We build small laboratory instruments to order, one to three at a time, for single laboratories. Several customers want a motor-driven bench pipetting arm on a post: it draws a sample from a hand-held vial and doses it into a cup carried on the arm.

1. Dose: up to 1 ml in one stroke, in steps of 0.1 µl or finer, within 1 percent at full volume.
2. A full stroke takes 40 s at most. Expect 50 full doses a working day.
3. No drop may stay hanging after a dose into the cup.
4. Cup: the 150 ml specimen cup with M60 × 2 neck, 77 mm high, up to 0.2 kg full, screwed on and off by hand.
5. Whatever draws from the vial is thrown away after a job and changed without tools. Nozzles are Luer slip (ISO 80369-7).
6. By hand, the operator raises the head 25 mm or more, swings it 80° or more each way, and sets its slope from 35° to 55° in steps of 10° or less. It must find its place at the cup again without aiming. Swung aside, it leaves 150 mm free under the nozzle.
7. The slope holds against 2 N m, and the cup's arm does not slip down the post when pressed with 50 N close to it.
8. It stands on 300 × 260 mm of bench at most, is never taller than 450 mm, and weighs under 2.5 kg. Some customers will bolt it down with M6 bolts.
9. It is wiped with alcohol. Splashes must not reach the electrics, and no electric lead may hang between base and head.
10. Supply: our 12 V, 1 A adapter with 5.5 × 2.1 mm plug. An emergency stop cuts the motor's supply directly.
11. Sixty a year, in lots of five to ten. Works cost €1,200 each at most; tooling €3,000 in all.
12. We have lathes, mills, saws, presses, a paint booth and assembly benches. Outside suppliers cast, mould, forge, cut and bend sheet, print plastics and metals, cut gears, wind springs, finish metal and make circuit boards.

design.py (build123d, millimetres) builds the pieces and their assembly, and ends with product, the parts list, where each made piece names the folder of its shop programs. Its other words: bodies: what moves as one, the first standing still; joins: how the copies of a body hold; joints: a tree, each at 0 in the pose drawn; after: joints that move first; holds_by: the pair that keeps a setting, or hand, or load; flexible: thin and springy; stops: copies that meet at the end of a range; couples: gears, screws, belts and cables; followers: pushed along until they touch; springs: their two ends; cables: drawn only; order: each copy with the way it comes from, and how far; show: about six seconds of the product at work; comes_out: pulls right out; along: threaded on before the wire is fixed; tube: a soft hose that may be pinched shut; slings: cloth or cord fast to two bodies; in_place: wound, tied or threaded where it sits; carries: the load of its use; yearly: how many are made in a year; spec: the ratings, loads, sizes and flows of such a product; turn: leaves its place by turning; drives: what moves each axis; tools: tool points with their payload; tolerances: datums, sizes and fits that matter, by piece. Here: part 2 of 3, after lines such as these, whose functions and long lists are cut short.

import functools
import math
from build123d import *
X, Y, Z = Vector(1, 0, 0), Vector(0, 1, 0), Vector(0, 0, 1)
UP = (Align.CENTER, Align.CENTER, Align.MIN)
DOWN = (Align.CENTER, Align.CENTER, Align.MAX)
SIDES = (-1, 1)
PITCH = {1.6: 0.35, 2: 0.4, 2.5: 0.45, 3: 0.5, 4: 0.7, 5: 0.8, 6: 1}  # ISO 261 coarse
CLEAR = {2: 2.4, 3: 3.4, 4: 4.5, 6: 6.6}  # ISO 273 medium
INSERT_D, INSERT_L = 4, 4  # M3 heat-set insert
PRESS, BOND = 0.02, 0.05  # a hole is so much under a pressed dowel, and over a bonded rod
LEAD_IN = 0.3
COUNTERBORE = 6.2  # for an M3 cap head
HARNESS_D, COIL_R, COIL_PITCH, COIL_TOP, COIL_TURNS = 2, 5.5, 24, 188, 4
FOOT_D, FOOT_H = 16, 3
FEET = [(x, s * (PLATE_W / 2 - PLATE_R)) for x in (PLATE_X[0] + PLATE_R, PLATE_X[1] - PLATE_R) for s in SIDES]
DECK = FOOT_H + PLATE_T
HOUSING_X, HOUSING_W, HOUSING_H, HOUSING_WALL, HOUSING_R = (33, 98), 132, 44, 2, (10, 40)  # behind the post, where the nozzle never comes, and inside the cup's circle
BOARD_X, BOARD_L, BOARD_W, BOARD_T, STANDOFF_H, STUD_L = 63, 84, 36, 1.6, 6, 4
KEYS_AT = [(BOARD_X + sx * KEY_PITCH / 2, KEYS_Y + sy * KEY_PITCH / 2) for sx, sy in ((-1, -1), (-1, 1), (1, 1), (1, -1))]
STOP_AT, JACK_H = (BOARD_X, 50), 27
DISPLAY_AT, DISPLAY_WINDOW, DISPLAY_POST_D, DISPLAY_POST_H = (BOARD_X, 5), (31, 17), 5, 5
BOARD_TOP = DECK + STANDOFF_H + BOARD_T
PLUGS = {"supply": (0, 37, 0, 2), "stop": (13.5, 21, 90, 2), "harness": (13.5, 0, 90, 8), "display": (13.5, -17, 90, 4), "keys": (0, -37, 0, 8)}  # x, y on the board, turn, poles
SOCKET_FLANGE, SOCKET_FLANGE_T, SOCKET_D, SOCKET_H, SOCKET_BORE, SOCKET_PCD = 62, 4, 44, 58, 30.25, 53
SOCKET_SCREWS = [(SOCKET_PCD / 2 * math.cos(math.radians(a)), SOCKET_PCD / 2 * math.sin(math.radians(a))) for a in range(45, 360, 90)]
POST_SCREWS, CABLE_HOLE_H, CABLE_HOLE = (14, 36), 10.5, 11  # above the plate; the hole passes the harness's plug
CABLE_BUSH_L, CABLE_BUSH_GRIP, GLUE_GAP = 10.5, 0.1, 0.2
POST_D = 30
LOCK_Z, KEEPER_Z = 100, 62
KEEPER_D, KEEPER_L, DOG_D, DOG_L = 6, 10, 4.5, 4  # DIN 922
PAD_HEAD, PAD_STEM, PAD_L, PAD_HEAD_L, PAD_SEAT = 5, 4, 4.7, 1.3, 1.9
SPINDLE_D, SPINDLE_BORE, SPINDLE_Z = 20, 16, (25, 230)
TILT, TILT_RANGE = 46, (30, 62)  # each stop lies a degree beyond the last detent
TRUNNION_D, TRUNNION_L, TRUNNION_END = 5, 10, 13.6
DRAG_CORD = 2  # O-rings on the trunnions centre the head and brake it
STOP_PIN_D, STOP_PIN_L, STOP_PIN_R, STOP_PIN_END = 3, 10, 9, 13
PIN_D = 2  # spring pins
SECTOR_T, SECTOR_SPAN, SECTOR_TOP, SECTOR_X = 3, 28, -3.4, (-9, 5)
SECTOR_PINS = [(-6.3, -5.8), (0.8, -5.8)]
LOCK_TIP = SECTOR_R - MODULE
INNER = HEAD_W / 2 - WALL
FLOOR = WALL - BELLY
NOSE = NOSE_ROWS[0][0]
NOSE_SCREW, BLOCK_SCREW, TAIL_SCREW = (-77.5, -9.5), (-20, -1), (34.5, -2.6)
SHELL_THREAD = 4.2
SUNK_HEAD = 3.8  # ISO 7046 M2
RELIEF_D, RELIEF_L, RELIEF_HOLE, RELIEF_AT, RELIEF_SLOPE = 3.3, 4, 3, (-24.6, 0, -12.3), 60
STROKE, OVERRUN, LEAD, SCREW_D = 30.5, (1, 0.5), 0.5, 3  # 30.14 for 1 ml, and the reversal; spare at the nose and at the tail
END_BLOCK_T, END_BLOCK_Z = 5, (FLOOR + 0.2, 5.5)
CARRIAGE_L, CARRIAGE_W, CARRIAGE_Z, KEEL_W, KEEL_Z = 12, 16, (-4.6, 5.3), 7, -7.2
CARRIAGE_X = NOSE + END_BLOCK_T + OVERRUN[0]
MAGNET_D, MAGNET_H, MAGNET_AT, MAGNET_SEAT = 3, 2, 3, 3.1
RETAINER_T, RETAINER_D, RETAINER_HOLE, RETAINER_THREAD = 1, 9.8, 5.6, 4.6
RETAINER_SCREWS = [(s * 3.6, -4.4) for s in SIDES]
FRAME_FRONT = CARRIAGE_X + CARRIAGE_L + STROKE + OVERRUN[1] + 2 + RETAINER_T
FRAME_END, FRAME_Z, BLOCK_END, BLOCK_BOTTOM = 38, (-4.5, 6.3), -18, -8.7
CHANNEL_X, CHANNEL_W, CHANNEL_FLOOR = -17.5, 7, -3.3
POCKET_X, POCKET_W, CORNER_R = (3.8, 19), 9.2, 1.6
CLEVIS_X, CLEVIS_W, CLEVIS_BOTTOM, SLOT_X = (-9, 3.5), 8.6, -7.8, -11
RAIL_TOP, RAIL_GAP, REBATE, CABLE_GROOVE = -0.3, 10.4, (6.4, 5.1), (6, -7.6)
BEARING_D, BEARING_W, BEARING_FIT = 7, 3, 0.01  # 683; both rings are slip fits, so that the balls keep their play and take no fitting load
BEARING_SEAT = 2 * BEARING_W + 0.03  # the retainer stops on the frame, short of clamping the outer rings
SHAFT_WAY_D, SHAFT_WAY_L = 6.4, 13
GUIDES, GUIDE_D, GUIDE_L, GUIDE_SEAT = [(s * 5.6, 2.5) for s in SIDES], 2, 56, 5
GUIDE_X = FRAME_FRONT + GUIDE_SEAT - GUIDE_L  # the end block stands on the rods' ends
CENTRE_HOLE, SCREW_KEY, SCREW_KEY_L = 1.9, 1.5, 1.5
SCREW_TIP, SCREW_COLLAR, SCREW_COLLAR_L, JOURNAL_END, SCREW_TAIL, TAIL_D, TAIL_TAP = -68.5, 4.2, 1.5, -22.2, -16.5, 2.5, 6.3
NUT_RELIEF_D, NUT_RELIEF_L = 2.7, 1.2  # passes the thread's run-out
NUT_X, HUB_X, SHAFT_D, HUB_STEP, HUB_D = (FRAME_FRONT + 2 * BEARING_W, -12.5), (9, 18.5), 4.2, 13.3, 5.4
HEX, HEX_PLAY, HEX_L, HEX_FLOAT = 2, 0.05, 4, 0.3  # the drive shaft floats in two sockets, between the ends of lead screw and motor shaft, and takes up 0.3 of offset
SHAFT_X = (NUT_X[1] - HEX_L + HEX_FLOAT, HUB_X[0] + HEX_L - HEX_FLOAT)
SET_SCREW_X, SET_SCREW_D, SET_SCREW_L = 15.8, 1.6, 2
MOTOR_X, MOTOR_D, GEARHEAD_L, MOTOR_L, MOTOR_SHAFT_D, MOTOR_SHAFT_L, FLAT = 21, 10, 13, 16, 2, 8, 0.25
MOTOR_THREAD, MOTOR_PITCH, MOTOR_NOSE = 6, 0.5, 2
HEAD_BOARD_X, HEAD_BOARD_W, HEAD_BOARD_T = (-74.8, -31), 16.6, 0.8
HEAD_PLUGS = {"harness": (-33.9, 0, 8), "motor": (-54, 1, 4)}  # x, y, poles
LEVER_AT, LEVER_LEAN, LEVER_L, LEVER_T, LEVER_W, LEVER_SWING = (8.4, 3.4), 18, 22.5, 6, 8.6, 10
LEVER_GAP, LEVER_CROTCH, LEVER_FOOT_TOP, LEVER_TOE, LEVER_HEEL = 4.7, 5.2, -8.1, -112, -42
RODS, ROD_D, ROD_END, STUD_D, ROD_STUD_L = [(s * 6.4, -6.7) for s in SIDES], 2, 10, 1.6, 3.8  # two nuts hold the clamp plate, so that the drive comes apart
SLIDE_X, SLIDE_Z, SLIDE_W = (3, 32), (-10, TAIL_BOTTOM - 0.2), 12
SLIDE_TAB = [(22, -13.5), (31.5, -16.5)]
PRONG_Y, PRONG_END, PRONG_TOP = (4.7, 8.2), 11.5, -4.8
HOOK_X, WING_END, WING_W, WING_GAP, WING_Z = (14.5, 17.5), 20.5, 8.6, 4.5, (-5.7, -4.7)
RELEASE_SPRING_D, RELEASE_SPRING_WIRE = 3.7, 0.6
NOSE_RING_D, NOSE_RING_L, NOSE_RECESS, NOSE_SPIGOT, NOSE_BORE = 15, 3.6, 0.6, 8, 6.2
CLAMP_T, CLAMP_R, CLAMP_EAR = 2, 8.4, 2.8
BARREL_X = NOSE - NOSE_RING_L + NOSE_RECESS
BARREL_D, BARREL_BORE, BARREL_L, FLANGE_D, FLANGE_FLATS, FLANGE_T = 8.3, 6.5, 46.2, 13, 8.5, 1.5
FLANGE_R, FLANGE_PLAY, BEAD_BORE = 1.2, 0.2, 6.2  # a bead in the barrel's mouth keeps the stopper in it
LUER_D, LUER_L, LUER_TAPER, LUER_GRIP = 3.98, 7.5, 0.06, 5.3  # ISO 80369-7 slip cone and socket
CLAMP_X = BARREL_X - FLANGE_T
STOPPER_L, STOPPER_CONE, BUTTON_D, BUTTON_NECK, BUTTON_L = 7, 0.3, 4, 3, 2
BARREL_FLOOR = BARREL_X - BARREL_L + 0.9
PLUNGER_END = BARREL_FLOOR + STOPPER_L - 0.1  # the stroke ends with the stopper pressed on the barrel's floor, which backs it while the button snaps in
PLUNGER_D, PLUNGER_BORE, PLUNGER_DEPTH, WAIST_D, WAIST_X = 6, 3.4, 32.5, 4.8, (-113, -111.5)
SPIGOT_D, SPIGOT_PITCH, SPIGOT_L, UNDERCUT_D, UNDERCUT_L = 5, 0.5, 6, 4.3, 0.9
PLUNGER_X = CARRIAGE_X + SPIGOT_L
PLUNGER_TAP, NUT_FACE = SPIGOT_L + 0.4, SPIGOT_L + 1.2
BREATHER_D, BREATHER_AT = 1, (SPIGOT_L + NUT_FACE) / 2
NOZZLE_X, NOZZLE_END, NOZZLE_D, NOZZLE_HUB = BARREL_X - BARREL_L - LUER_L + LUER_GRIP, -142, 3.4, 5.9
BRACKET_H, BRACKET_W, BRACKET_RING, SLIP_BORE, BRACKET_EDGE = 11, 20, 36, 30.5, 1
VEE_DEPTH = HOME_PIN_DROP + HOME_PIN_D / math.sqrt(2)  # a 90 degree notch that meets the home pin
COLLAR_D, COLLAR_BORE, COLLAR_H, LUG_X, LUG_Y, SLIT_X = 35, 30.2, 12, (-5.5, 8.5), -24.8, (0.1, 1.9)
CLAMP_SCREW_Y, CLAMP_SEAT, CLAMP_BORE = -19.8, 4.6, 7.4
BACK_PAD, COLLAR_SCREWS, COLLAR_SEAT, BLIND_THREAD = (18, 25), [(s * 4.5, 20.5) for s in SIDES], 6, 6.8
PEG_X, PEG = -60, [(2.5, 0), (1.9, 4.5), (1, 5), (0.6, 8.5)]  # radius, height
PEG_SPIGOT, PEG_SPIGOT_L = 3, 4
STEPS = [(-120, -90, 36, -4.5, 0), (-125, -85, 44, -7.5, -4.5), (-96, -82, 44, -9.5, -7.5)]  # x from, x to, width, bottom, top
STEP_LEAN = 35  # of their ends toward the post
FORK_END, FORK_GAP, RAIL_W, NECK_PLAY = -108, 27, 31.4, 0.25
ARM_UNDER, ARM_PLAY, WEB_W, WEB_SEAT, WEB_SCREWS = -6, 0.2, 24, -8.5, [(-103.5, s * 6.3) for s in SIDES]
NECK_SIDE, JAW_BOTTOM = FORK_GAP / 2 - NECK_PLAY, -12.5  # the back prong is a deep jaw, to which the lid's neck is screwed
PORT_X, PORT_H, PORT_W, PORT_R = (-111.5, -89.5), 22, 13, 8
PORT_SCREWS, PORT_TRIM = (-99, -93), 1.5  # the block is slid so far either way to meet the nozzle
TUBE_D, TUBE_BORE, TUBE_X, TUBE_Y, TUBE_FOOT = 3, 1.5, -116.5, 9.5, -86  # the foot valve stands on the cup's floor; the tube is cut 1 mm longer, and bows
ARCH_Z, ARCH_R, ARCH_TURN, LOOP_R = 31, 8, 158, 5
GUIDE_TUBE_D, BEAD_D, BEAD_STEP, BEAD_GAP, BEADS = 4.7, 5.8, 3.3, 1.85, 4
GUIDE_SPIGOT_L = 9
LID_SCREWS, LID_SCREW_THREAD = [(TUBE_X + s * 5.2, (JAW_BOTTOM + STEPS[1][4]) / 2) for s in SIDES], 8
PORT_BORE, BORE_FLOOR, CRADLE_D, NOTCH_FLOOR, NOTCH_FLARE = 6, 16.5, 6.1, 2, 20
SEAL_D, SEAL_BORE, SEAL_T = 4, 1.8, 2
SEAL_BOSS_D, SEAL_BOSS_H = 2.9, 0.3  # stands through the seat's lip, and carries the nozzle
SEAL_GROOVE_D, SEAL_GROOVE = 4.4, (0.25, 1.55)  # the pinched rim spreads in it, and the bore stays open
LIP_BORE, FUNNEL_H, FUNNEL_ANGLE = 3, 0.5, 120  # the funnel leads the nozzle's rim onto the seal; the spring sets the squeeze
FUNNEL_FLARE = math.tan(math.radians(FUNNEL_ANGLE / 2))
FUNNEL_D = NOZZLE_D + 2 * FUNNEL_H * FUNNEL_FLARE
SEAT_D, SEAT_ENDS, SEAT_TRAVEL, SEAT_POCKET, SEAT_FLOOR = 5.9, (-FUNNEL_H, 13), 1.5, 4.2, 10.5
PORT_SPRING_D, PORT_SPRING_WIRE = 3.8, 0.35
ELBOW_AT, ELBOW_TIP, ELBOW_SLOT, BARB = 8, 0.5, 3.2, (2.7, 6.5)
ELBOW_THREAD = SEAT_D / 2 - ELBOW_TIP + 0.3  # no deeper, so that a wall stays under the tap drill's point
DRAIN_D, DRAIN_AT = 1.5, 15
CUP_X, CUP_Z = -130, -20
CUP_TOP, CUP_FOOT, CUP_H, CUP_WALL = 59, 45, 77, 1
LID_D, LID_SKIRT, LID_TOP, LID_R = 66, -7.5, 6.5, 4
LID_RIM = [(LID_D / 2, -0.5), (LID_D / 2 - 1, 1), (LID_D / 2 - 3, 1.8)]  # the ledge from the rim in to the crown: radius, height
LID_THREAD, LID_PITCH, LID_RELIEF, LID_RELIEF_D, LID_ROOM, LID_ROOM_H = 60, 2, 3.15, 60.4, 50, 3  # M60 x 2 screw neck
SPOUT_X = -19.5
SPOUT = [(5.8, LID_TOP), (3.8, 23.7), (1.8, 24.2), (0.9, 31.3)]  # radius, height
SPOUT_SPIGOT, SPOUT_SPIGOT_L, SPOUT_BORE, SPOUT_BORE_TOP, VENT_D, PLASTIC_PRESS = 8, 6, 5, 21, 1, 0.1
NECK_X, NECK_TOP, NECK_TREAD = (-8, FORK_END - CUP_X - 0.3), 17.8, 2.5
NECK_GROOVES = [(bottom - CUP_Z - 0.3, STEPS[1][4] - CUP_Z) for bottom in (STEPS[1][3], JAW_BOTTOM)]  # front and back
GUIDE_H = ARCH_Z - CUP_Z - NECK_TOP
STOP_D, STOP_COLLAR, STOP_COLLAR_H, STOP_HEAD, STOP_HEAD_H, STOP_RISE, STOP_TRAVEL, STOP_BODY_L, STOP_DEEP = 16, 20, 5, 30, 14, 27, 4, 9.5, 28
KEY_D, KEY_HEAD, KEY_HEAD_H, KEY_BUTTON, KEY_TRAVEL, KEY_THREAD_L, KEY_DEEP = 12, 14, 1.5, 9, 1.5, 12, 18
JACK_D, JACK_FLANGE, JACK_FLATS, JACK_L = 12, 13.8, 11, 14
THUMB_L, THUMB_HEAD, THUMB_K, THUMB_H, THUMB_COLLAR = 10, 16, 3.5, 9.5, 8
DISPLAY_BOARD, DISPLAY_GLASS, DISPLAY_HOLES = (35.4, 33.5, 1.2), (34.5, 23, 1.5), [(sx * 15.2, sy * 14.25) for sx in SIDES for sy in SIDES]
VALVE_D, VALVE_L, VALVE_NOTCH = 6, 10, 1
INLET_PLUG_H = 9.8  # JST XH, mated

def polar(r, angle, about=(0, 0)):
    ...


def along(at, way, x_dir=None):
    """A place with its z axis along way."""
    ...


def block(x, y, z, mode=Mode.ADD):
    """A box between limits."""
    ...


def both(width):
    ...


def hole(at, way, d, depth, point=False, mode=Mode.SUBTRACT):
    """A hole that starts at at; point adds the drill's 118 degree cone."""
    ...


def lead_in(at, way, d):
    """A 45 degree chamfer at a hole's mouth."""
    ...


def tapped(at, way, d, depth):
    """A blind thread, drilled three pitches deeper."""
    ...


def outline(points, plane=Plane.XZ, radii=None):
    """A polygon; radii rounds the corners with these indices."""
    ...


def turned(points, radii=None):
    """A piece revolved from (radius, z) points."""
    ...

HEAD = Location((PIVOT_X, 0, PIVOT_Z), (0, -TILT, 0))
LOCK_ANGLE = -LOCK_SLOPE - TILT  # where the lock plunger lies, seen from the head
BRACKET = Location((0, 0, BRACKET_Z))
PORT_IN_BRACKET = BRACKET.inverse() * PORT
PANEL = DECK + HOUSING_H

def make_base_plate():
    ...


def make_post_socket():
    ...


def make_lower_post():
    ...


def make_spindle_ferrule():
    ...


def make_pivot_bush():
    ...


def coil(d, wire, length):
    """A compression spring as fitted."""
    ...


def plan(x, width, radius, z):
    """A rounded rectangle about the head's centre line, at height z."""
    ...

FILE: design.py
def make_drive_frame():
    bottom, top = FRAME_Z
    width = both(2 * INNER)
    with BuildPart() as frame:
        block((FRAME_FRONT, FRAME_END), width, FRAME_Z)
        block((FRAME_FRONT, BLOCK_END), width, (BLOCK_BOTTOM, bottom))
        block(CLEVIS_X, both(CLEVIS_W), (CLEVIS_BOTTOM, bottom))
        block((FRAME_FRONT, BLOCK_END), both(CABLE_GROOVE[0]), (BLOCK_BOTTOM, CABLE_GROOVE[1]), Mode.SUBTRACT)  # harness
        block((FRAME_FRONT, FRAME_END), (REBATE[0], INNER), (REBATE[1], top), Mode.SUBTRACT)  # motor lead
        block((MOTOR_X, FRAME_END), width, (RAIL_TOP, top), Mode.SUBTRACT)
        extrude(plan((MOTOR_X, FRAME_END + 5), RAIL_GAP, CORNER_R, top), -20, mode=Mode.SUBTRACT)
        extrude(plan(POCKET_X, POCKET_W, CORNER_R, top), -20, mode=Mode.SUBTRACT)
        extrude(plan((CHANNEL_X, POCKET_X[1] - 5), CHANNEL_W, CORNER_R, top), CHANNEL_FLOOR - top, mode=Mode.SUBTRACT)
        extrude(plan((SLOT_X, POCKET_X[1] - 5), SECTOR_T + 0.1, SECTOR_T / 2, 0), -20, mode=Mode.SUBTRACT)
        front = Vector(FRAME_FRONT, 0, 0)
        hole(front, X, BEARING_D + BEARING_FIT, BEARING_SEAT)
        lead_in(front, X, BEARING_D)
        hole(front, X, SHAFT_WAY_D, SHAFT_WAY_L)
        hole((MOTOR_X, 0, 0), -X, MOTOR_THREAD, 5)
        for y, z in GUIDES:
            hole(front + (0, y, z), X, GUIDE_D + BOND, GUIDE_SEAT)
            lead_in(front + (0, y, z), X, GUIDE_D)
        for y, z in RETAINER_SCREWS:
            tapped(front + (0, y, z), X, 2, RETAINER_THREAD)
        for y, z in RODS:
            hole(front + (0, y, z), X, ROD_D + 0.1, BLOCK_END - FRAME_FRONT)
        for (x, z), d in [((0, 0), TRUNNION_D - PRESS), ((-STOP_PIN_R, 0), STOP_PIN_D - PRESS), (BLOCK_SCREW, 2), (TAIL_SCREW, 2), *((at, PIN_D) for at in (LEVER_AT, *SECTOR_PINS))]:
            hole((x, -INNER, z), Y, d, 2 * INNER)
        for s in SIDES:
            lead_in((0, s * INNER, 0), -Y * s, TRUNNION_D)
            lead_in((-STOP_PIN_R, s * INNER, 0), -Y * s, STOP_PIN_D)
    return frame.part


def end_block_outline():
    with BuildSketch() as sketch:
        with Locations((0, sum(END_BLOCK_Z) / 2)):
            RectangleRounded(2 * INNER, END_BLOCK_Z[1] - END_BLOCK_Z[0], 0.6)
    return sketch.sketch


def make_end_block():
    with BuildPart() as end:
        with BuildSketch():
            add(end_block_outline())
            for points, d in (([(0, 0)], NOSE_SPIGOT), (RODS, ROD_D + 0.1)):
                with Locations(*points):
                    Circle(d / 2, mode=Mode.SUBTRACT)
        extrude(amount=END_BLOCK_T)
        lead_in((0, 0, 0), Z, NOSE_SPIGOT)
        for at in GUIDES:
            hole((*at, GUIDE_X - NOSE), Z, GUIDE_D + BOND, END_BLOCK_T)
            lead_in((*at, END_BLOCK_T), -Z, GUIDE_D)
        for s in SIDES:
            tapped((s * INNER, NOSE_SCREW[1], NOSE_SCREW[0] - NOSE), -X * s, 2, SHELL_THREAD)
    return end.part


def retainer_outline():
    with BuildSketch() as sketch:
        Circle(RETAINER_D / 2)
        with Locations((0, RETAINER_SCREWS[0][1])):
            SlotCenterToCenter(2 * RETAINER_SCREWS[1][0], 4.6)
        fillet(sketch.vertices().group_by(Axis.Y)[-1], 1)
        Circle(RETAINER_HOLE / 2, mode=Mode.SUBTRACT)
        with Locations(*RETAINER_SCREWS):
            Circle(CLEAR[2] / 2, mode=Mode.SUBTRACT)
    return sketch.sketch


def make_bearing_retainer():
    with BuildPart() as retainer:
        extrude(retainer_outline(), RETAINER_T)
    return retainer.part


def lead_screw_profile():
    r, c, j, t = SCREW_D / 2, SCREW_COLLAR / 2, (SCREW_D - BEARING_FIT) / 2, TAIL_D / 2
    collar = FRAME_FRONT - SCREW_COLLAR_L
    return [(0, SCREW_TIP + CENTRE_HOLE / 2 / math.tan(math.radians(30))), (CENTRE_HOLE / 2, SCREW_TIP), (r - 0.4, SCREW_TIP), (r, SCREW_TIP + 0.4), (r, collar), (c, collar), (c, FRAME_FRONT),
            (j, FRAME_FRONT), (j, JOURNAL_END - 0.25), (t, JOURNAL_END), (t, SCREW_TAIL - 0.3), (t - 0.3, SCREW_TAIL), (0, SCREW_TAIL)]


def hex_socket(z, across, depth):
    with BuildSketch(Plane.XY.offset(z)) as socket:
        RegularPolygon(across / 2, 6, major_radius=False)
    extrude(socket.sketch, -depth, mode=Mode.SUBTRACT)


def make_lead_screw():
    with BuildPart() as screw:
        revolve(outline(lead_screw_profile()), Axis.Z)
        hole((0, 0, SCREW_TIP), Z, SCREW_KEY, SCREW_KEY_L + 0.8, point=True)
        hex_socket(SCREW_TIP, SCREW_KEY, -SCREW_KEY_L)  # a key holds the screw while the bearing nut is tightened
    return screw.part


def bearing_nut_profile():
    (front, end), b, r = NUT_X, (TAIL_D - PITCH[TAIL_D]) / 2, SHAFT_D / 2
    return [(b, front), (r - 0.2, front), (r, front + 0.2), (r, end - 0.2), (r - 0.2, end), (b, end)]


def make_bearing_nut():  # screws on the lead screw and clamps the bearings' inner rings
    with BuildPart() as nut:
        revolve(outline(bearing_nut_profile()), Axis.Z)
        hole((0, 0, NUT_X[0]), Z, TAIL_D, TAIL_TAP)
        hole((0, 0, NUT_X[0]), Z, NUT_RELIEF_D, NUT_RELIEF_L)
        hex_socket(NUT_X[1], HEX + HEX_PLAY, HEX_L)
    return nut.part


def motor_hub_profile():
    (front, end), b, r, h = HUB_X, MOTOR_SHAFT_D / 2, SHAFT_D / 2, HUB_D / 2
    return [(b, front), (r - 0.2, front), (r, front + 0.2), (r, HUB_STEP), (h, HUB_STEP), (h, end), (b, end)]


def make_motor_hub():
    with BuildPart() as hub:
        revolve(outline(motor_hub_profile()), Axis.Z)
        hex_socket(HUB_X[0], HEX + HEX_PLAY, -HEX_L)
        hole((0, 0, SET_SCREW_X), -X, SET_SCREW_D, HUB_D)
    return hub.part


def make_drive_shaft():
    with BuildPart() as shaft:
        with BuildSketch(Plane.XY.offset(SHAFT_X[0])):
            RegularPolygon(HEX / 2, 6, major_radius=False)
        extrude(amount=SHAFT_X[1] - SHAFT_X[0])
    return shaft.part


def carriage_outline():
    w, k, (bottom, top) = CARRIAGE_W / 2, KEEL_W / 2, CARRIAGE_Z
    points = [(-w, top), (-w, bottom), (-k, bottom), (-k, KEEL_Z), (k, KEEL_Z), (k, bottom), (w, bottom), (w, top)]
    return outline(points, Plane.XY, {0: 1, 1: 1, 2: 1.8, 3: 0.6, 4: 0.6, 5: 1.8, 6: 1, 7: 1})


def make_carriage():
    with BuildPart() as carriage:
        extrude(carriage_outline(), CARRIAGE_L)
        hole((0, 0, 0), Z, SCREW_D, CARRIAGE_L)
        hole((0, 0, 0), Z, SPIGOT_D, PLUNGER_TAP)
        hole((0, 0, 0), Z, SPIGOT_D - SPIGOT_PITCH, NUT_FACE)
        with Locations(*GUIDES):
            Hole(GUIDE_D / 2 + 0.05)
        for at in GUIDES:
            lead_in((*at, 0), Z, GUIDE_D)
        lead_in((0, 0, CARRIAGE_L), -Z, SCREW_D)
        hole((0, KEEL_Z, MAGNET_AT), Y, MAGNET_SEAT, MAGNET_H)
        hole((0, KEEL_Z, BREATHER_AT), Y, BREATHER_D, -KEEL_Z)  # vents the plunger's bore as the lead screw enters it
    return carriage.part


def make_head_board():
    with BuildPart() as board:
        extrude(plan(HEAD_BOARD_X, HEAD_BOARD_W, 1, 0), HEAD_BOARD_T)
    return board.part


def lever_outline():
    """The feet are arcs about the tilt axis when the lever is pushed, and just touch the lock plunger when it is let go."""
    x, z = LEVER_AT
    centre = polar(math.hypot(x, z), math.degrees(math.atan2(-z, -x)) - LEVER_SWING, LEVER_AT)
    way = polar(1, LOCK_ANGLE)
    r = LOCK_TIP - centre[0] * way[0] - centre[1] * way[1]
    toe, heel = polar(r, LEVER_TOE, centre), polar(r, LEVER_HEEL, centre)
    front, back = (polar(s * LEVER_T / 2, -LEVER_LEAN, LEVER_AT) for s in SIDES)
    tips = [polar(LEVER_L, 90 - LEVER_LEAN, p) for p in (back, front)]
    knee = (CLEVIS_X[1] + 1.2, LEVER_FOOT_TOP)
    with BuildSketch() as sketch:
        with BuildLine():
            ThreePointArc(toe, polar(r, LOCK_ANGLE, centre), heel)
            Polyline(heel, back, *tips, front, knee, (toe[0], LEVER_FOOT_TOP), toe)
        make_face()
        for at, radius in ((tips[0], 1.2), (tips[1], 1.2), (knee, 1.8), (toe, 0.6), (heel, 2)):
            fillet(sketch.vertices().sort_by_distance((*at, 0))[0], radius)
    return sketch.sketch


def make_tilt_lever():
    with BuildPart() as lever:
        extrude(lever_outline(), LEVER_W / 2, both=True)
        block(both(40), (-20, LEVER_CROTCH), both(LEVER_GAP), Mode.SUBTRACT)  # straddles drive shaft and sector
        with Locations(LEVER_AT):
            Hole(PIN_D / 2 + 0.05)
    return lever.part


def make_release_slide():
    bottom, top = SLIDE_Z
    front, end = SLIDE_X
    with BuildPart() as slide:
        extrude(outline([(PRONG_END, top), (PRONG_END, bottom), (SLIDE_TAB[0][0], bottom), *SLIDE_TAB, (end, top)], radii={3: 0.8, 4: 0.8}), SLIDE_W / 2, both=True)
        block((PRONG_END, PRONG_END + 3), both(2 * PRONG_Y[1]), SLIDE_Z)
        block(HOOK_X, both(6), (top, WING_Z[0]))
        block((HOOK_X[0], WING_END), both(WING_W), WING_Z)  # rides on the tail's floor
        hole((HOOK_X[0], 0, 0), X, MOTOR_D + 0.4, WING_END - HOOK_X[0])  # passes under the motor
        block((HOOK_X[1], WING_END), both(WING_GAP), WING_Z, Mode.SUBTRACT)  # leaves a runner of full thickness on each side of the motor
        for y, z in RODS:
            block((front, PRONG_END), [math.copysign(v, y) for v in PRONG_Y], (bottom, PRONG_TOP))
            hole((front, y, z), X, ROD_D + 0.25, ROD_END - front)  # the rod is bonded in
            lead_in((front, y, z), X, ROD_D)
    return slide.part


def release_rod_profile():
    r, s, tip = ROD_D / 2, STUD_D / 2, CLAMP_X - ROD_STUD_L
    return [(0, tip), (s - 0.25, tip), (s, tip + 0.25), (s, CLAMP_X), (r, CLAMP_X), (r, ROD_END - 0.3), (r - 0.3, ROD_END), (0, ROD_END)]


def make_release_rod():
    return turned(release_rod_profile())


def make_release_spring():
    return coil(RELEASE_SPRING_D, RELEASE_SPRING_WIRE, SLIDE_X[0] - BLOCK_END)


def clamp_outline():
    with BuildSketch() as sketch:
        Circle(CLAMP_R)
        with Locations((0, RODS[0][1])):
            SlotCenterToCenter(2 * RODS[1][0], 2 * CLAMP_EAR)
        fillet(sketch.vertices().group_by(Axis.Y)[-1], 2)
        with BuildSketch(mode=Mode.SUBTRACT) as keyhole:  # the syringe's flange passes a quarter turn from where it sits
            Circle(FLANGE_D / 2 + 0.25)
            Rectangle(FLANGE_FLATS + 0.5, 2 * FLANGE_D, mode=Mode.INTERSECT)
            fillet(keyhole.vertices(), 0.3)
    return sketch.sketch


def make_clamp_plate():
    with BuildPart() as clamp:
        extrude(clamp_outline(), CLAMP_T)
        with Locations(*RODS):
            Hole(STUD_D / 2 + 0.05)
    return clamp.part


def flange_outline(grow, z):
    """The syringe's flange, or a seat so much larger across."""
    with BuildSketch(Plane.XY.offset(z)) as sketch:
        Circle((FLANGE_D + grow) / 2)
        Rectangle(FLANGE_FLATS + grow, 2 * FLANGE_D, mode=Mode.INTERSECT)
        fillet(sketch.vertices().filter_by(lambda v: abs(v.Y) > 1), FLANGE_R)
    return sketch.sketch


def nose_ring_profile():
    b, s, r = NOSE_BORE / 2, NOSE_SPIGOT / 2 + PRESS, NOSE_RING_D / 2
    long = END_BLOCK_T - 0.3
    return [(b, -NOSE_RING_L), (r, -NOSE_RING_L), (r, 0), (s, 0), (s, long - 0.6), (s - 0.3, long), (b, long)]


def make_nose_ring():
    with BuildPart() as nose:
        revolve(outline(nose_ring_profile()), Axis.Z)
        extrude(flange_outline(FLANGE_PLAY, -NOSE_RING_L), NOSE_RECESS, mode=Mode.SUBTRACT)  # its flats keep the syringe from turning
    return nose.part


def button_profile():
    """Sloped on both sides: it snaps into a new syringe's stopper, and pulls out of the used one."""
    n, k, neck = BUTTON_NECK / 2, BUTTON_D / 2, PLUNGER_END - BUTTON_L
    return [(n, PLUNGER_END), (n, neck + k - n), (k, neck), (k, neck - 1), (k - 0.7, neck - BUTTON_L), (0, neck - BUTTON_L)]


def plunger_profile():
    r, s = PLUNGER_D / 2, SPIGOT_D / 2
    return [(0, PLUNGER_X), (s - 0.3, PLUNGER_X), (s, PLUNGER_X - 0.3), (s, CARRIAGE_X), (r, CARRIAGE_X), (r, PLUNGER_END), *button_profile()]


def make_plunger():
    with BuildPart() as plunger:
        revolve(outline(plunger_profile()), Axis.Z)
        for d, (start, end) in ((UNDERCUT_D, (CARRIAGE_X, CARRIAGE_X + UNDERCUT_L)), (WAIST_D, WAIST_X)):  # the thread's undercut, and the waist behind the stopper
            with BuildSketch(Plane.XY.offset(start)):
                Circle(PLUNGER_D)
                Circle(d / 2, mode=Mode.SUBTRACT)
            extrude(amount=end - start, mode=Mode.SUBTRACT)
        hole((0, 0, PLUNGER_X), -Z, PLUNGER_BORE, PLUNGER_DEPTH, point=True)  # passes over the lead screw
    return plunger.part


# ---------------------------------------------------------------- bracket, port and cup

def ring_plan(d):
    """A ring round the post, with the pad for its two screws at the back."""
    with BuildSketch() as sketch:
        Circle(d / 2)
        with Locations((0, BACK_PAD[1] / 2)):
            RectangleRounded(BACK_PAD[0], BACK_PAD[1], 4)
        fillet([v for v in sketch.vertices() if v.Y > 0 and abs(math.hypot(v.X, v.Y) - d / 2) < 0.01], 6)
    return sketch.sketch


def collar_outline():
    with BuildSketch() as sketch:
        add(ring_plan(COLLAR_D))
        with Locations((sum(LUG_X) / 2, LUG_Y / 2)):
            RectangleRounded(LUG_X[1] - LUG_X[0], -LUG_Y, 1.5)
        fillet([v for v in sketch.vertices() if v.Y < -10 and abs(math.hypot(v.X, v.Y) - COLLAR_D / 2) < 0.01], 3.2)
    return sketch.sketch


def make_collar():
    middle = -COLLAR_H / 2
    with BuildPart() as collar:
        extrude(collar_outline(), -COLLAR_H)
        hole((0, 0, 0), -Z, COLLAR_BORE, COLLAR_H)
        lead_in((0, 0, -COLLAR_H), Z, COLLAR_BORE)
        block(SLIT_X, (0, LUG_Y - 1), both(40), Mode.SUBTRACT)
        screw = Vector(SLIT_X[0], CLAMP_SCREW_Y, middle)
        hole(screw, -X, 4, 20)
        hole(screw, X, CLEAR[4], 20)
        hole((CLAMP_SEAT, CLAMP_SCREW_Y, middle), X, CLAMP_BORE, 20)
        for x, y in COLLAR_SCREWS:
            hole((x, y, 0), -Z, CLEAR[3], COLLAR_H)
            hole((x, y, -COLLAR_H), Z, COUNTERBORE, COLLAR_SEAT)
    return collar.part


def bracket_outline():
    with BuildSketch() as arm:
        add(ring_plan(BRACKET_RING))
        with Locations((FORK_END / 2, 0)):
            Rectangle(-FORK_END, BRACKET_W)
        fillet([v for v in arm.vertices() if abs(abs(v.Y) - BRACKET_W / 2) < 0.01 and v.X > FORK_END + 1], 4)
        fillet(arm.vertices().group_by(Axis.X)[0], 1.5)
    return arm.sketch


def port_slot(width, z):
    """Round both of the port block's screws, wherever the block is set."""
    with BuildSketch(Plane.XY.offset(z)) as slot:
        with Locations((sum(PORT_SCREWS) / 2, 0)):
            SlotCenterToCenter(PORT_SCREWS[1] - PORT_SCREWS[0] + 2 * PORT_TRIM, width)
    return slot.sketch


def make_bracket():
    with BuildPart() as bracket:
        extrude(bracket_outline(), -BRACKET_H)
        fillet(bracket.faces().sort_by(Axis.Z)[-1].edges(), BRACKET_EDGE)
        hole((0, 0, 0), -Z, SLIP_BORE, BRACKET_H)
        lead_in((0, 0, -BRACKET_H), Z, SLIP_BORE)
        block((FORK_END, STEPS[2][1] + ARM_PLAY), both(BRACKET_W), (-BRACKET_H, ARM_UNDER), Mode.SUBTRACT)  # for the cup fork
        extrude(outline([(0, -VEE_DEPTH), (VEE_DEPTH, 0), (-VEE_DEPTH, 0)]), BACK_PAD[1], dir=Y, mode=Mode.SUBTRACT)  # sets the port's height and bearing
        extrude(port_slot(CLEAR[3], 0), ARM_UNDER, mode=Mode.SUBTRACT)
        hole((PEG_X, 0, 0), -Z, PEG_SPIGOT + GLUE_GAP, PEG_SPIGOT_L + 0.5, point=True)
        for x, y in COLLAR_SCREWS:
            tapped((x, y, -BRACKET_H), Z, 3, BLIND_THREAD)
        for x, y in WEB_SCREWS:
            hole((x, y, 0), -Z, 3, BRACKET_H)
    return bracket.part


def make_peg():  # for the nozzle's cap
    return turned([(0, -PEG_SPIGOT_L), (PEG_SPIGOT / 2 - LEAD_IN, -PEG_SPIGOT_L), (PEG_SPIGOT / 2, LEAD_IN - PEG_SPIGOT_L), (PEG_SPIGOT / 2, 0), *PEG, (0, PEG[-1][1])])


def make_cup_fork():
    tip, _, prongs, under, shelf = STEPS[1]
    with BuildPart() as fork:
        for x0, x1, width, bottom, top in STEPS:
            extrude(plan((x0, x1), width, 1.5, bottom), top - bottom)
            extrude(outline([(x1, bottom + 0.8), (x1, top), (x1 - (top - bottom - 0.8) * math.tan(math.radians(STEP_LEAN)), top)]), width, both=True, mode=Mode.SUBTRACT)
        block((FORK_END, STEPS[2][1]), both(WEB_W), (-BRACKET_H, ARM_UNDER))
        block((FORK_END, 0), both(BRACKET_W + 2 * ARM_PLAY), (ARM_UNDER, 0), Mode.SUBTRACT)  # the bracket's arm
        block((-140, FORK_END), (-FORK_GAP / 2, NECK_SIDE), (-BRACKET_H, shelf), Mode.SUBTRACT)  # the lid's neck slides in here
        block((-140, FORK_END), both(RAIL_W), (shelf, 0), Mode.SUBTRACT)
        jaw = [(tip, NECK_SIDE), (STEPS[0][1], NECK_SIDE), (STEPS[0][1], prongs / 2), (tip, prongs / 2)]
        extrude(outline(jaw, Plane.XY.offset(JAW_BOTTOM), {3: 1.5}), under - JAW_BOTTOM)
        extrude(outline([(FORK_END, JAW_BOTTOM), (STEPS[0][1], JAW_BOTTOM), (STEPS[0][1], STEPS[2][3])], Plane.XZ.offset(-NECK_SIDE)), -prongs, mode=Mode.SUBTRACT)
        for x, z in LID_SCREWS:
            hole((x, 0, z), Y, CLEAR[3], prongs)
        block((FORK_END, WEB_SCREWS[0][0] + 3.5), both(WEB_W), (-BRACKET_H, WEB_SEAT), Mode.SUBTRACT)
        extrude(port_slot(COUNTERBORE, 0), -BRACKET_H, mode=Mode.SUBTRACT)
        for x, y in WEB_SCREWS:
            hole((x, y, 0), -Z, CLEAR[3], BRACKET_H)
    return fork.part


def port_outline(plane=Plane.XZ):
    x0, x1 = PORT_X
    return outline([(x0, 0), (x1, 0), (x1, PORT_H), (x0, PORT_H)], plane, {2: 1.5, 3: PORT_R})


def notch_outline():
    """A cradle for the nozzle's hub in line with the seat's bore, flared upward to lead the hub in."""
    lips = [polar(CRADLE_D / 2, s * (90 + NOTCH_FLARE)) for s in SIDES]
    mouth = [polar(14, s * NOTCH_FLARE, lip) for s, lip in zip(SIDES, lips)]
    with BuildSketch(Plane.XY.offset(NOTCH_FLOOR)) as sketch:
        with BuildLine():
            ThreePointArc(lips[0], (-CRADLE_D / 2, 0), lips[1])
            Polyline(lips[1], mouth[1], mouth[0], lips[0])
        make_face()
    return sketch.sketch


def elbow_slot():
    """In the block's back wall; its ends stop the seat."""
    with BuildSketch(Plane.ZX) as slot:
        with Locations((ELBOW_AT, 0)):
            SlotOverall(3 + 2 * SEAT_TRAVEL, ELBOW_SLOT)
    return slot.sketch


def make_port_block():
    with BuildPart() as port_way:
        extrude(notch_outline(), -20)
        hole((0, 0, 0), Z, PORT_BORE, BORE_FLOOR - 1, mode=Mode.ADD)
        hole((0, 0, 0), Z, PORT_BORE - 0.2, BORE_FLOOR, mode=Mode.ADD)
        extrude(elbow_slot(), PORT_W, dir=Y)
        hole((0, 0, DRAIN_AT), Y, DRAIN_D, PORT_W, mode=Mode.ADD)
    with BuildPart() as port:
        extrude(port_outline(), PORT_W / 2, both=True)
        add(PORT_IN_BRACKET * port_way.part, mode=Mode.SUBTRACT)
        for x in PORT_SCREWS:
            tapped((x, 0, 0), Z, 3, BLIND_THREAD)
    return port.part


def seat_profile():
    (top, end), r, b, f, p, floor = SEAT_ENDS, SEAT_D / 2, LIP_BORE / 2, FUNNEL_D / 2, SEAT_POCKET / 2, SEAL_GROOVE[1]
    return [(0, floor), (b, floor), (b, top + (f - b) / FUNNEL_FLARE), (f, top), (r - 0.2, top), (r, top + 0.2), (r, end - LEAD_IN), (r - LEAD_IN, end), (p, end), (p, SEAT_FLOOR), (0, SEAT_FLOOR)]


def make_port_seat():  # follows the nozzle, whose length varies with the Luer fit
    """The nozzle comes down on the steel face, pushes the seat back and slides down the funnel; it meets the seal only at the bottom."""
    with BuildPart() as seat:
        revolve(outline(seat_profile()), Axis.Z)
        hole((0, 0, SEAL_GROOVE[0]), Z, SEAL_GROOVE_D, SEAL_GROOVE[1] - SEAL_GROOVE[0])  # the lip before it pinches the seal's rim
        hole((0, 0, 0), Z, TUBE_BORE, ELBOW_AT, point=True)
        tapped((0, SEAT_D / 2, ELBOW_AT), -Y, 3, ELBOW_THREAD)
    return seat.part


def make_port_spring():
    return coil(PORT_SPRING_D, PORT_SPRING_WIRE, BORE_FLOOR - SEAT_FLOOR)


def washer(d, bore, thickness):
    with BuildPart() as disc:
        Cylinder(d / 2, thickness, align=UP)
        Hole(bore / 2)
    return disc.part


def make_port_seal():  # 50 Shore A, folded into its groove; the spring presses its boss on the nozzle's end with 2 N
    with BuildPart() as seal:
        Cylinder(SEAL_D / 2, SEAL_T - SEAL_BOSS_H, align=UP)
        Cylinder(SEAL_BOSS_D / 2, SEAL_T, align=UP)
        Hole(SEAL_BORE / 2)
    return seal.part


def neck_outline():
    (x0, x1), w = NECK_X, RAIL_W / 2 - NECK_PLAY
    return outline([(x0, -w), (x1, -w), (x1, w), (x0, w)], Plane.XY.offset(LID_TOP), {0: 6, 1: 1.5, 2: 1.5, 3: 6})


def lid_hollow(bore):
    """The lid's inside, from the skirt's edge to the axis."""
    return [(LID_THREAD / 2 + 0.3, LID_SKIRT), (bore / 2, LID_SKIRT + (LID_THREAD - bore) / 2 + 0.3), (bore / 2, 0), (LID_ROOM / 2, 0), (LID_ROOM / 2, LID_ROOM_H), (0, LID_ROOM_H)]


def neck_front():
    """Two slopes, with a tread between them."""
    tread = NECK_GROOVES[0][0]
    x = NECK_X[0] + tread - LID_TOP
    return [(NECK_X[0], LID_TOP), (x, tread), (x + NECK_TREAD, tread), (x + NECK_TREAD + NECK_TOP - tread, NECK_TOP)]

def make_lid():  # cut from bar, and its neck is solid
    r, rise = LID_D / 2, NECK_TOP - LID_TOP
    tube = Vector(TUBE_X - CUP_X, TUBE_Y, NECK_TOP)
    with BuildPart() as lid:
        revolve(outline([(r - 0.8, LID_SKIRT), (r, LID_SKIRT + 0.8), *LID_RIM, (LID_RIM[-1][0], LID_TOP), (0, LID_TOP), *lid_hollow(LID_THREAD)[::-1]], radii={5: LID_R}), Axis.Z)
        hole((0, 0, 0), -Z, LID_RELIEF_D, LID_RELIEF)
        extrude(neck_outline(), rise)
        extrude(outline([*neck_front(), (NECK_X[0], NECK_TOP)]), RAIL_W, both=True, mode=Mode.SUBTRACT)
        for s, groove in zip(SIDES, NECK_GROOVES):
            block(both(LID_D), (s * NECK_SIDE, s * RAIL_W), groove, Mode.SUBTRACT)
        for x, z in LID_SCREWS:
            tapped((x - CUP_X, NECK_SIDE, z - CUP_Z), -Y, 3, LID_SCREW_THREAD)
        hole((SPOUT_X, 0, LID_TOP), -Z, SPOUT_SPIGOT, LID_TOP)
        lead_in((SPOUT_X, 0, LID_TOP), -Z, SPOUT_SPIGOT)
        hole(tube, -Z, GUIDE_TUBE_D - PLASTIC_PRESS, GUIDE_SPIGOT_L + 0.5)
        hole(tube, -Z, TUBE_D - 0.3, NECK_TOP)  # grips and seals the tube
    return lid.part


def spout_profile():
    s, foot = (SPOUT_SPIGOT + PLASTIC_PRESS) / 2, LID_TOP - SPOUT_SPIGOT_L
    return [(0, foot), (s - 0.3, foot), (s, foot + 0.6), (s, LID_TOP), *SPOUT, (0, SPOUT[-1][1])]


def make_spout():  # vents the cup
    with BuildPart() as spout:
        revolve(outline(spout_profile()), Axis.Z)
        hole((0, 0, 0), Z, SPOUT_BORE, SPOUT_BORE_TOP, point=True)
        hole((0, 0, 0), Z, VENT_D, SPOUT[-1][1])
    return spout.part


def guide_grooves():
    return [(z, z + BEAD_GAP) for z in (GUIDE_H - k * BEAD_STEP for k in range(1, int(GUIDE_H / BEAD_STEP)))]


def guide_profile():
    b, n, r = TUBE_D / 2 + 0.05, GUIDE_TUBE_D / 2, BEAD_D / 2
    return [(b, -GUIDE_SPIGOT_L), (n - 0.3, -GUIDE_SPIGOT_L), (n, 0.3 - GUIDE_SPIGOT_L), (n, 0), (r, 0), (r, GUIDE_H - 0.3), (r - 0.3, GUIDE_H), (b, GUIDE_H)]


def make_tube_guide():
    with BuildPart() as guide:
        revolve(outline(guide_profile()), Axis.Z)
        for z0, z1 in guide_grooves():
            revolve(outline([(GUIDE_TUBE_D / 2, z0), (BEAD_D, z0), (BEAD_D, z1), (GUIDE_TUBE_D / 2, z1)]), Axis.Z, mode=Mode.SUBTRACT)
    return guide.part


def make_guide_bead():  # grips the tube, and keeps its arch from kinking
    return washer(BEAD_D, TUBE_D - 0.1, BEAD_STEP - BEAD_GAP)


# ---------------------------------------------------------------- bought parts

def shank(d, length):
    c = 0.12 * d
    return [(0, -length), (d / 2 - c, -length), (d / 2, c - length)]


@functools.cache
def cap_screw(d, length):  # ISO 4762
    head, key = {2: (3.8, 1.5), 3: (5.5, 2.5), 4: (7, 3)}[d]
    with BuildPart() as screw:
        revolve(outline([*shank(d, length), (d / 2, 0), (head / 2, 0), (head / 2, 0.9 * d), (head / 2 - 0.08 * d, d), (0, d)]), Axis.Z)
        hex_socket(d, key, 0.55 * d)
    return screw.part


def sunk_screw(length):  # ISO 7046 M2
    with BuildPart() as screw:
        revolve(outline([*shank(2, length), (1, 1 - SUNK_HEAD / 2), (SUNK_HEAD / 2, 0), (0, 0)]), Axis.Z)
        for turn in (0, 90):
            Box(1.7, 0.45, 1.2, rotation=(0, 0, turn), mode=Mode.SUBTRACT)
    return screw.part


def make_keeper_screw():  # DIN 922
    d, tip = DOG_D / 2, -KEEPER_L - DOG_L
    with BuildPart() as screw:
        revolve(outline([(0, tip), (d - 0.3, tip), (d, tip + 0.3), (d, -KEEPER_L), (KEEPER_D / 2, 0.6 - KEEPER_L), (KEEPER_D / 2, 0), (4, 0), (4, 3.1), (0, 3.1)], radii={7: 0.6}), Axis.Z)
        block(both(1), both(8), (1.6, 3.1), Mode.SUBTRACT)
    return screw.part


def make_tapping_screw():  # ST2.2 x 6.5, pan head
    with BuildPart() as screw:
        revolve(outline([(0, -6.5), (0.2, -6.5), (1.1, -4.74), (1.1, 0), (2.1, 0), (2.1, 1.83), (0, 1.83)], radii={5: 0.8}), Axis.Z)
        with Locations((0, 0, 1.83)):
            for turn in (0, 90):
                Box(1.9, 0.45, 2, rotation=(0, 0, turn), mode=Mode.SUBTRACT)
    return screw.part


def set_screw(d, length, key):  # ISO 4026
    with BuildPart() as screw:
        revolve(outline([*shank(d, length), (d / 2, 0), (0, 0)]), Axis.Z)
        hex_socket(0, key, 0.39 * length)
    return screw.part


def hex_nut(across, height, bore, z=0, turn=0):
    with BuildPart() as nut:
        with BuildSketch(Plane.XY.offset(z)):
            RegularPolygon(across / 2, 6, major_radius=False, rotation=turn)
            Circle(bore / 2, mode=Mode.SUBTRACT)
        extrude(amount=height)
    return nut.part


def dowel(d, length):  # ISO 2338
    c, r = 0.1 * d, d / 2
    return turned([(0, 0), (r - c, 0), (r, c), (r, length - c), (r - c, length), (0, length)])


def spring_pin(length):  # ISO 8752, 2 mm, as fitted
    with BuildPart() as pin:
        Cylinder(PIN_D / 2, length, align=DOWN)
        chamfer(pin.edges().filter_by(GeomType.CIRCLE), 0.45, 0.2)
        Hole(PIN_D / 2 - 0.4)
        block(both(0.24), (0, -PIN_D), (0, -length), Mode.SUBTRACT)
    return pin.part


def ring(d, bore, z0, z1):
    return turned([(bore / 2, z0), (d / 2, z0), (d / 2, z1), (bore / 2, z1)])


def make_foot():
    return turned([(0, 0), (FOOT_D / 2, 0), (FOOT_D / 2 - 1.3, -FOOT_H), (0, -FOOT_H)])


def make_standoff():
    with BuildPart() as standoff:
        Cylinder(3.25, STANDOFF_H, align=UP)
        chamfer(standoff.edges().filter_by(GeomType.CIRCLE), 0.44)
        with BuildSketch():
            RegularPolygon(2.75, 6, major_radius=False, rotation=30)
        extrude(amount=STANDOFF_H, mode=Mode.INTERSECT)
        hole((0, 0, STANDOFF_H), -Z, 3, 4.5)
        revolve(outline([(0, -STUD_L), (1.2, -STUD_L), (1.5, 0.3 - STUD_L), (1.5, -0.75), (1.175, -0.75), (1.175, 0), (0, 0)]), Axis.Z)
    return standoff.part


def make_thumb_screw():
    with BuildPart() as screw:
        with Locations((0, 0, THUMB_H)):
            Cylinder(THUMB_HEAD / 2, THUMB_K, align=DOWN)
        chamfer(screw.edges().filter_by(GeomType.CIRCLE), 0.4)
        with Locations((0, 0, THUMB_H - THUMB_K / 2)), PolarLocations(THUMB_HEAD / 2, 46):
            Box(0.6, 0.6, THUMB_K, rotation=(0, 0, 45), mode=Mode.SUBTRACT)
        revolve(outline([*shank(4, THUMB_L), (2, 0), (THUMB_COLLAR / 2, 0), (THUMB_COLLAR / 2, THUMB_H - 1), (0, THUMB_H - 1)]), Axis.Z)
    return screw.part


def make_stop_body():
    with BuildPart() as body:
        Cylinder(STOP_COLLAR / 2, STOP_COLLAR_H, align=UP)
        fillet(body.edges().group_by(Axis.Z)[-1], 1.2)
        Cylinder(STOP_D / 2, STOP_BODY_L, align=DOWN)
        hole((0, 0, STOP_COLLAR_H), -Z, 13.4, STOP_TRAVEL + 0.8)
    return body.part


def make_stop_head():
    stem, under = STOP_COLLAR_H - 0.8, STOP_RISE - STOP_HEAD_H
    return turned([(0, stem), (6.55, stem), (6.55, under), (STOP_HEAD / 2, under), (STOP_HEAD / 2, STOP_RISE), (0, STOP_RISE)], {3: 1.5, 4: STOP_HEAD_H / 2})


def make_stop_nut():
    with BuildPart() as nut:
        add(ring(STOP_COLLAR, STOP_D, -HOUSING_WALL - 4, -HOUSING_WALL))
        with PolarLocations(STOP_COLLAR / 2, 12):
            Hole(1)
    return nut.part


def make_stop_contacts():
    with BuildPart() as contacts:
        extrude(plan(both(STOP_COLLAR), STOP_COLLAR, 2, -STOP_BODY_L), -6)
        block(both(17.3), both(17.8), (-STOP_DEEP, -STOP_BODY_L))
        with Locations((0, 0, -STOP_DEEP)), GridLocations(8.8, 13.3, 2, 2):
            Box(2.8, 0.5, 6, align=DOWN)
    return contacts.part


def make_key_body():
    floor = KEY_HEAD_H - 2.5 - KEY_TRAVEL
    with BuildPart() as body:
        revolve(outline([(0, -KEY_DEEP), (KEY_D / 2 - 1, -KEY_DEEP), (KEY_D / 2 - 1, -KEY_THREAD_L), (KEY_D / 2, -KEY_THREAD_L), (KEY_D / 2, 0), (KEY_HEAD / 2, 0), (KEY_HEAD / 2, 0.7),
                         (KEY_HEAD / 2 - 0.8, KEY_HEAD_H), (KEY_BUTTON / 2 + 0.1, KEY_HEAD_H), (KEY_BUTTON / 2 + 0.1, floor), (0, floor)]), Axis.Z)
        with Locations((0, 0, -KEY_DEEP)), GridLocations(5, 0, 2, 1):
            Box(0.5, 2.2, 5, align=DOWN)
    return body.part


def make_key_button():
    return turned([(0, KEY_HEAD_H - 2.5), (KEY_BUTTON / 2, KEY_HEAD_H - 2.5), (KEY_BUTTON / 2, KEY_HEAD_H + 0.3), (0, KEY_HEAD_H + 0.3)], {2: 0.25})


def make_jack_body():
    with BuildPart() as body:
        Cylinder(JACK_D / 2, JACK_L, align=DOWN)
        Box(JACK_D, JACK_FLATS, 2 * JACK_L, mode=Mode.INTERSECT)
        Cylinder(JACK_FLANGE / 2, 2, align=UP)
        hole((0, 0, 2), -Z, 6.3, 10)  # for a 5.5 x 2.1 plug
    return body.part


def make_jack_contacts():
    with BuildPart() as metal:
        hole((0, 0, -8), Z, 2, 9, mode=Mode.ADD)
        with Locations((0, 0, -JACK_L)), GridLocations(0, 4, 1, 3):
            Box(2.2, 0.4, 4.5, align=DOWN)
    return metal.part


def upright_plug(poles):  # JST PH header with its plug in it
    width = 2 * poles + 1.9
    with BuildPart() as plug:
        block(both(width), both(4.5), (0, 6))
        block(both(width - 0.4), both(3.6), (6, 8))
    return plug.part


def make_inlet_plug():  # JST XH header with its plug in it; the plug is too large for the stop button's PH header
    with BuildPart() as plug:
        block(both(7.4), both(5.75), (0, 7))
        block(both(7.3), both(4.1), (7, INLET_PLUG_H))
    return plug.part


def small_plug(poles):  # upright JST SH header with its plug in it
    with BuildPart() as plug:
        block(both(poles + 2), both(2.9), (0, 4.3))
        block(both(poles + 1), both(2.6), (4.3, 6.3))
    return plug.part


def make_display():
    with BuildPart() as display:
        Box(*DISPLAY_BOARD, align=DOWN)
        Box(*DISPLAY_GLASS, align=UP)
        with Locations(*DISPLAY_HOLES):
            Hole(1.25)
        with Locations((0, DISPLAY_HOLES[1][1], -DISPLAY_BOARD[2])):  # header with its plug
            Box(10.2, 2.6, 8.5, align=DOWN)
    return display.part


def side_plug(poles):  # JST SH header with its plug in it
    with BuildPart() as plug:
        block(both(4.3), both(poles + 2), (0, 2.9))
        block((0, 4.1), both(poles + 1), (0.3, 2.5))
    return plug.part


def make_motor_case():
    r, end = MOTOR_D / 2, GEARHEAD_L + MOTOR_L
    with BuildPart() as case:
        revolve(outline([(1.05, -MOTOR_NOSE), (MOTOR_THREAD / 2, -MOTOR_NOSE), (MOTOR_THREAD / 2, 0), (r - 0.3, 0), (r, 0.3), (r, GEARHEAD_L - 0.3), (r - 0.3, GEARHEAD_L), (r, GEARHEAD_L + 0.3),
                         (r, end - 1.5), (r - 0.4, end - 1.5), (r - 0.4, end), (0, end), (0, 3), (1.05, 3)]), Axis.Z)
        block((2, 4), (-4, -1), (end, end + 0.8))  # lead outlet
    return case.part


def make_motor_shaft():
    with BuildPart() as shaft:
        hole((0, 0, -MOTOR_SHAFT_L), Z, MOTOR_SHAFT_D, MOTOR_SHAFT_L + 2.9, mode=Mode.ADD)
        block((FLAT - MOTOR_SHAFT_D / 2, -5), both(5), (-MOTOR_SHAFT_L, -3), Mode.SUBTRACT)
    return shaft.part


def luer_radius(x):
    return (LUER_D + LUER_TAPER * (x - BARREL_X + BARREL_L + LUER_L)) / 2


def make_syringe_barrel():
    r, b, end = BARREL_D / 2, BARREL_BORE / 2, BARREL_X - BARREL_L
    bead = [(b, BARREL_X - 2.2), (BEAD_BORE / 2, BARREL_X - 2), (BEAD_BORE / 2, BARREL_X - 1.6), (b, BARREL_X - 1)]
    with BuildPart() as barrel:
        extrude(flange_outline(0, CLAMP_X), FLANGE_T)
        revolve(outline([(0, CLAMP_X), (r, CLAMP_X), (r, end + 0.8), (luer_radius(end), end), (LUER_D / 2, end - LUER_L), (0, end - LUER_L)]), Axis.Z)
        revolve(outline([(0, end - LUER_L), (0.9, end - LUER_L), (0.9, BARREL_FLOOR), (b, BARREL_FLOOR + STOPPER_CONE), *bead, (b + 0.4, BARREL_X), (0, BARREL_X)]), Axis.Z, mode=Mode.SUBTRACT)
    return barrel.part


def make_stopper():
    r, x = BARREL_BORE / 2 + 0.1, PLUNGER_END
    ribs = [(r - 0.3, x), *(p for k in range(3) for p in ((r, x - 0.4 - 2.4 * k), (r, x - 1.4 - 2.4 * k), (r - 0.3, x - 1.9 - 2.4 * k)))]
    return turned([*ribs, (0, x - STOPPER_L), *button_profile()[::-1]])


def make_nozzle():
    h, seat = NOZZLE_HUB / 2, NOZZLE_X - LUER_L
    return turned([(luer_radius(NOZZLE_X), NOZZLE_X), (h + 0.2, NOZZLE_X), (h + 0.2, NOZZLE_X - 1), (h, NOZZLE_X - 1.2), (h, seat), (NOZZLE_D / 2, NOZZLE_END + 1.5), (NOZZLE_D / 2, NOZZLE_END),
                   (0.6, NOZZLE_END), (0.6, seat - 1), (luer_radius(seat), seat)])


def o_ring(bore, cord):
    with BuildPart() as seal:
        Torus((bore + cord) / 2, cord / 2)
    return seal.part


def make_elbow():
    """About the point where its two passages meet."""
    reach = TUBE_Y - ELBOW_TIP
    with BuildPart() as elbow:
        Cylinder(2.5, 5)
        Cylinder(1.5, reach, align=DOWN)
        hole((0, 0, 0), X, TUBE_BORE + 0.3, BARB[1], mode=Mode.ADD)
        hole((0, 0, 0.6), -Z, 1.2, reach + 0.6)
        hole((0, 0, 0), X, 1.1, BARB[1])
    return elbow.part


def make_foot_valve():  # two crossed cuts in its rim let the dose out on the cup's floor
    b = TUBE_BORE / 2 + 0.15
    with BuildPart() as valve:
        revolve(outline([(0.55, -VALVE_L), (VALVE_D / 2, -VALVE_L), (VALVE_D / 2, -1), (TUBE_D / 2, 0), (b, 0), (b, 4), (0.55, 4)], radii={1: 0.5}), Axis.Z)
        for x, y in ((2 * VALVE_D, VALVE_NOTCH), (VALVE_NOTCH, 2 * VALVE_D)):
            block(both(x), both(y), (-VALVE_L, VALVE_NOTCH - VALVE_L), Mode.SUBTRACT)
    return valve.part


def make_tube():
    barb = (PORT_IN_BRACKET * Location((0, 0, ELBOW_AT - BARB[0]))).position
    slope = ARCH_TURN - 90
    leave = polar(ARCH_R, 180 - ARCH_TURN, (TUBE_X + ARCH_R, ARCH_Z))
    across = polar(1, TILT + 90)
    drop = (leave[0] - barb.X) * across[0] + (leave[1] - barb.Z) * across[1]
    corner = polar(drop / math.sin(math.radians(slope + TILT)), -slope, leave)
    with BuildLine(Plane.XZ) as path:
        Line((TUBE_X, TUBE_FOOT), (TUBE_X, ARCH_Z))
        CenterArc((TUBE_X + ARCH_R, ARCH_Z), ARCH_R, 180, -ARCH_TURN)
        FilletPolyline(leave, corner, (barb.X, barb.Z), radius=LOOP_R)
    with BuildPart() as tube:
        with BuildSketch(Plane.XY.offset(TUBE_FOOT)):
            with Locations((TUBE_X, 0)):
                Circle(TUBE_D / 2)
                Circle(TUBE_BORE / 2, mode=Mode.SUBTRACT)
        sweep(path=path.wire())
    return tube.part


def make_cup():
    top, foot, neck, w = CUP_TOP / 2, CUP_FOOT / 2, LID_THREAD / 2, CUP_WALL
    return turned([(0, -CUP_H), (foot, -CUP_H), (top - 0.6, LID_SKIRT - 0.5), (neck, LID_SKIRT), (neck, -1), (neck - 1, 0), (top - 2.6, 0), (top - 2.6, LID_SKIRT - 0.5), (foot - w, w - CUP_H), (0, w - CUP_H)], {1: 3, 8: 2})


def on_head(x, y=0, z=0, way=X):
    return HEAD * along((x, y, z), way)


def flat_on_head(x):
    """For a piece drawn across the head: its x is the head's y, its y the head's z."""
    return HEAD * along((x, 0, 0), X, Y)


SIDE_VIEW = HEAD * Location(Plane.XZ)
SIDE_SCREWS = [(x, s, z) for s in SIDES for x, z in (NOSE_SCREW, BLOCK_SCREW, TAIL_SCREW)]
STOP_PLACE = Location((*STOP_AT, PANEL))
KEY_PLACES = [Location((*at, PANEL)) for at in KEYS_AT]
JACK_PLACE = along((HOUSING_X[1], 0, DECK + JACK_H), X)
DISPLAY_PLACE = Location((*DISPLAY_AT, PANEL - HOUSING_WALL - DISPLAY_POST_H), (0, 0, 180))
PLUG_PLACES = {name: Location((BOARD_X + x, y, BOARD_TOP), (0, 0, turn)) for name, (x, y, turn, _) in PLUGS.items()}
HEAD_PLUG_PLACES = {name: HEAD * Location((x, y, FLOOR + HEAD_BOARD_T)) for name, (x, y, _) in HEAD_PLUGS.items()}
ARCH = BRACKET * Location((TUBE_X + ARCH_R, TUBE_Y, ARCH_Z))
COLLAR_MID = -BRACKET_H - COLLAR_H / 2
THUMB_PLACE = along((0, SPINDLE_D / 2 + PAD_L + THUMB_L, LOCK_Z), Y)
CLAMP_SCREW_PLACE = BRACKET * along((CLAMP_SEAT, CLAMP_SCREW_Y, COLLAR_MID), X)

if __name__ == "__main__":
    foot, standoff, bead, sleeve = make_foot(), make_standoff(), make_guide_bead(), ring(RELIEF_D, HARNESS_D, *both(RELIEF_L))
    insert, shell_screw, stop_pin = ring(INSERT_D, 3, -INSERT_L, 0), sunk_screw(5), dowel(STOP_PIN_D, STOP_PIN_L)
    key_body, key_button, key_nut = make_key_body(), make_key_button(), hex_nut(14, -3, KEY_D + 0.08, -HOUSING_WALL)
    pivot_bush, trunnion, short_pin, guide_rod = make_pivot_bush(), dowel(TRUNNION_D, TRUNNION_L), spring_pin(8), dowel(GUIDE_D, GUIDE_L)
    inner_ring, outer_ring = ring(4.3, SCREW_D, 0, BEARING_W), ring(BEARING_D, 4.7, 0, BEARING_W)
    release_rod, release_spring, ferrule = make_release_rod(), make_release_spring(), make_spindle_ferrule()
    rod_nut, drag_ring, tapping_screw = hex_nut(3.2, 1.3, STUD_D), o_ring(TRUNNION_D, DRAG_CORD), make_tapping_screw()
    assembly = Compound(children=[
        Location((0, 0, FOOT_H)) * make_base_plate(),  # Base plate-1
        *[Location((x, y, FOOT_H)) * foot for x, y in FEET],  # Foot
        Location((0, 0, DECK)) * make_post_socket(),  # Post socket-1
        *[Location((x, y, DECK + SOCKET_FLANGE_T)) * cap_screw(4, 10) for x, y in SOCKET_SCREWS],  # Socket screw
        Location((0, 0, DECK)) * make_lower_post(),  # Lower post-1
        *[along((-POST_D / 2 - 6, 0, DECK + z), -X) * set_screw(5, 6, 2.5) for z in POST_SCREWS],  # Post screw
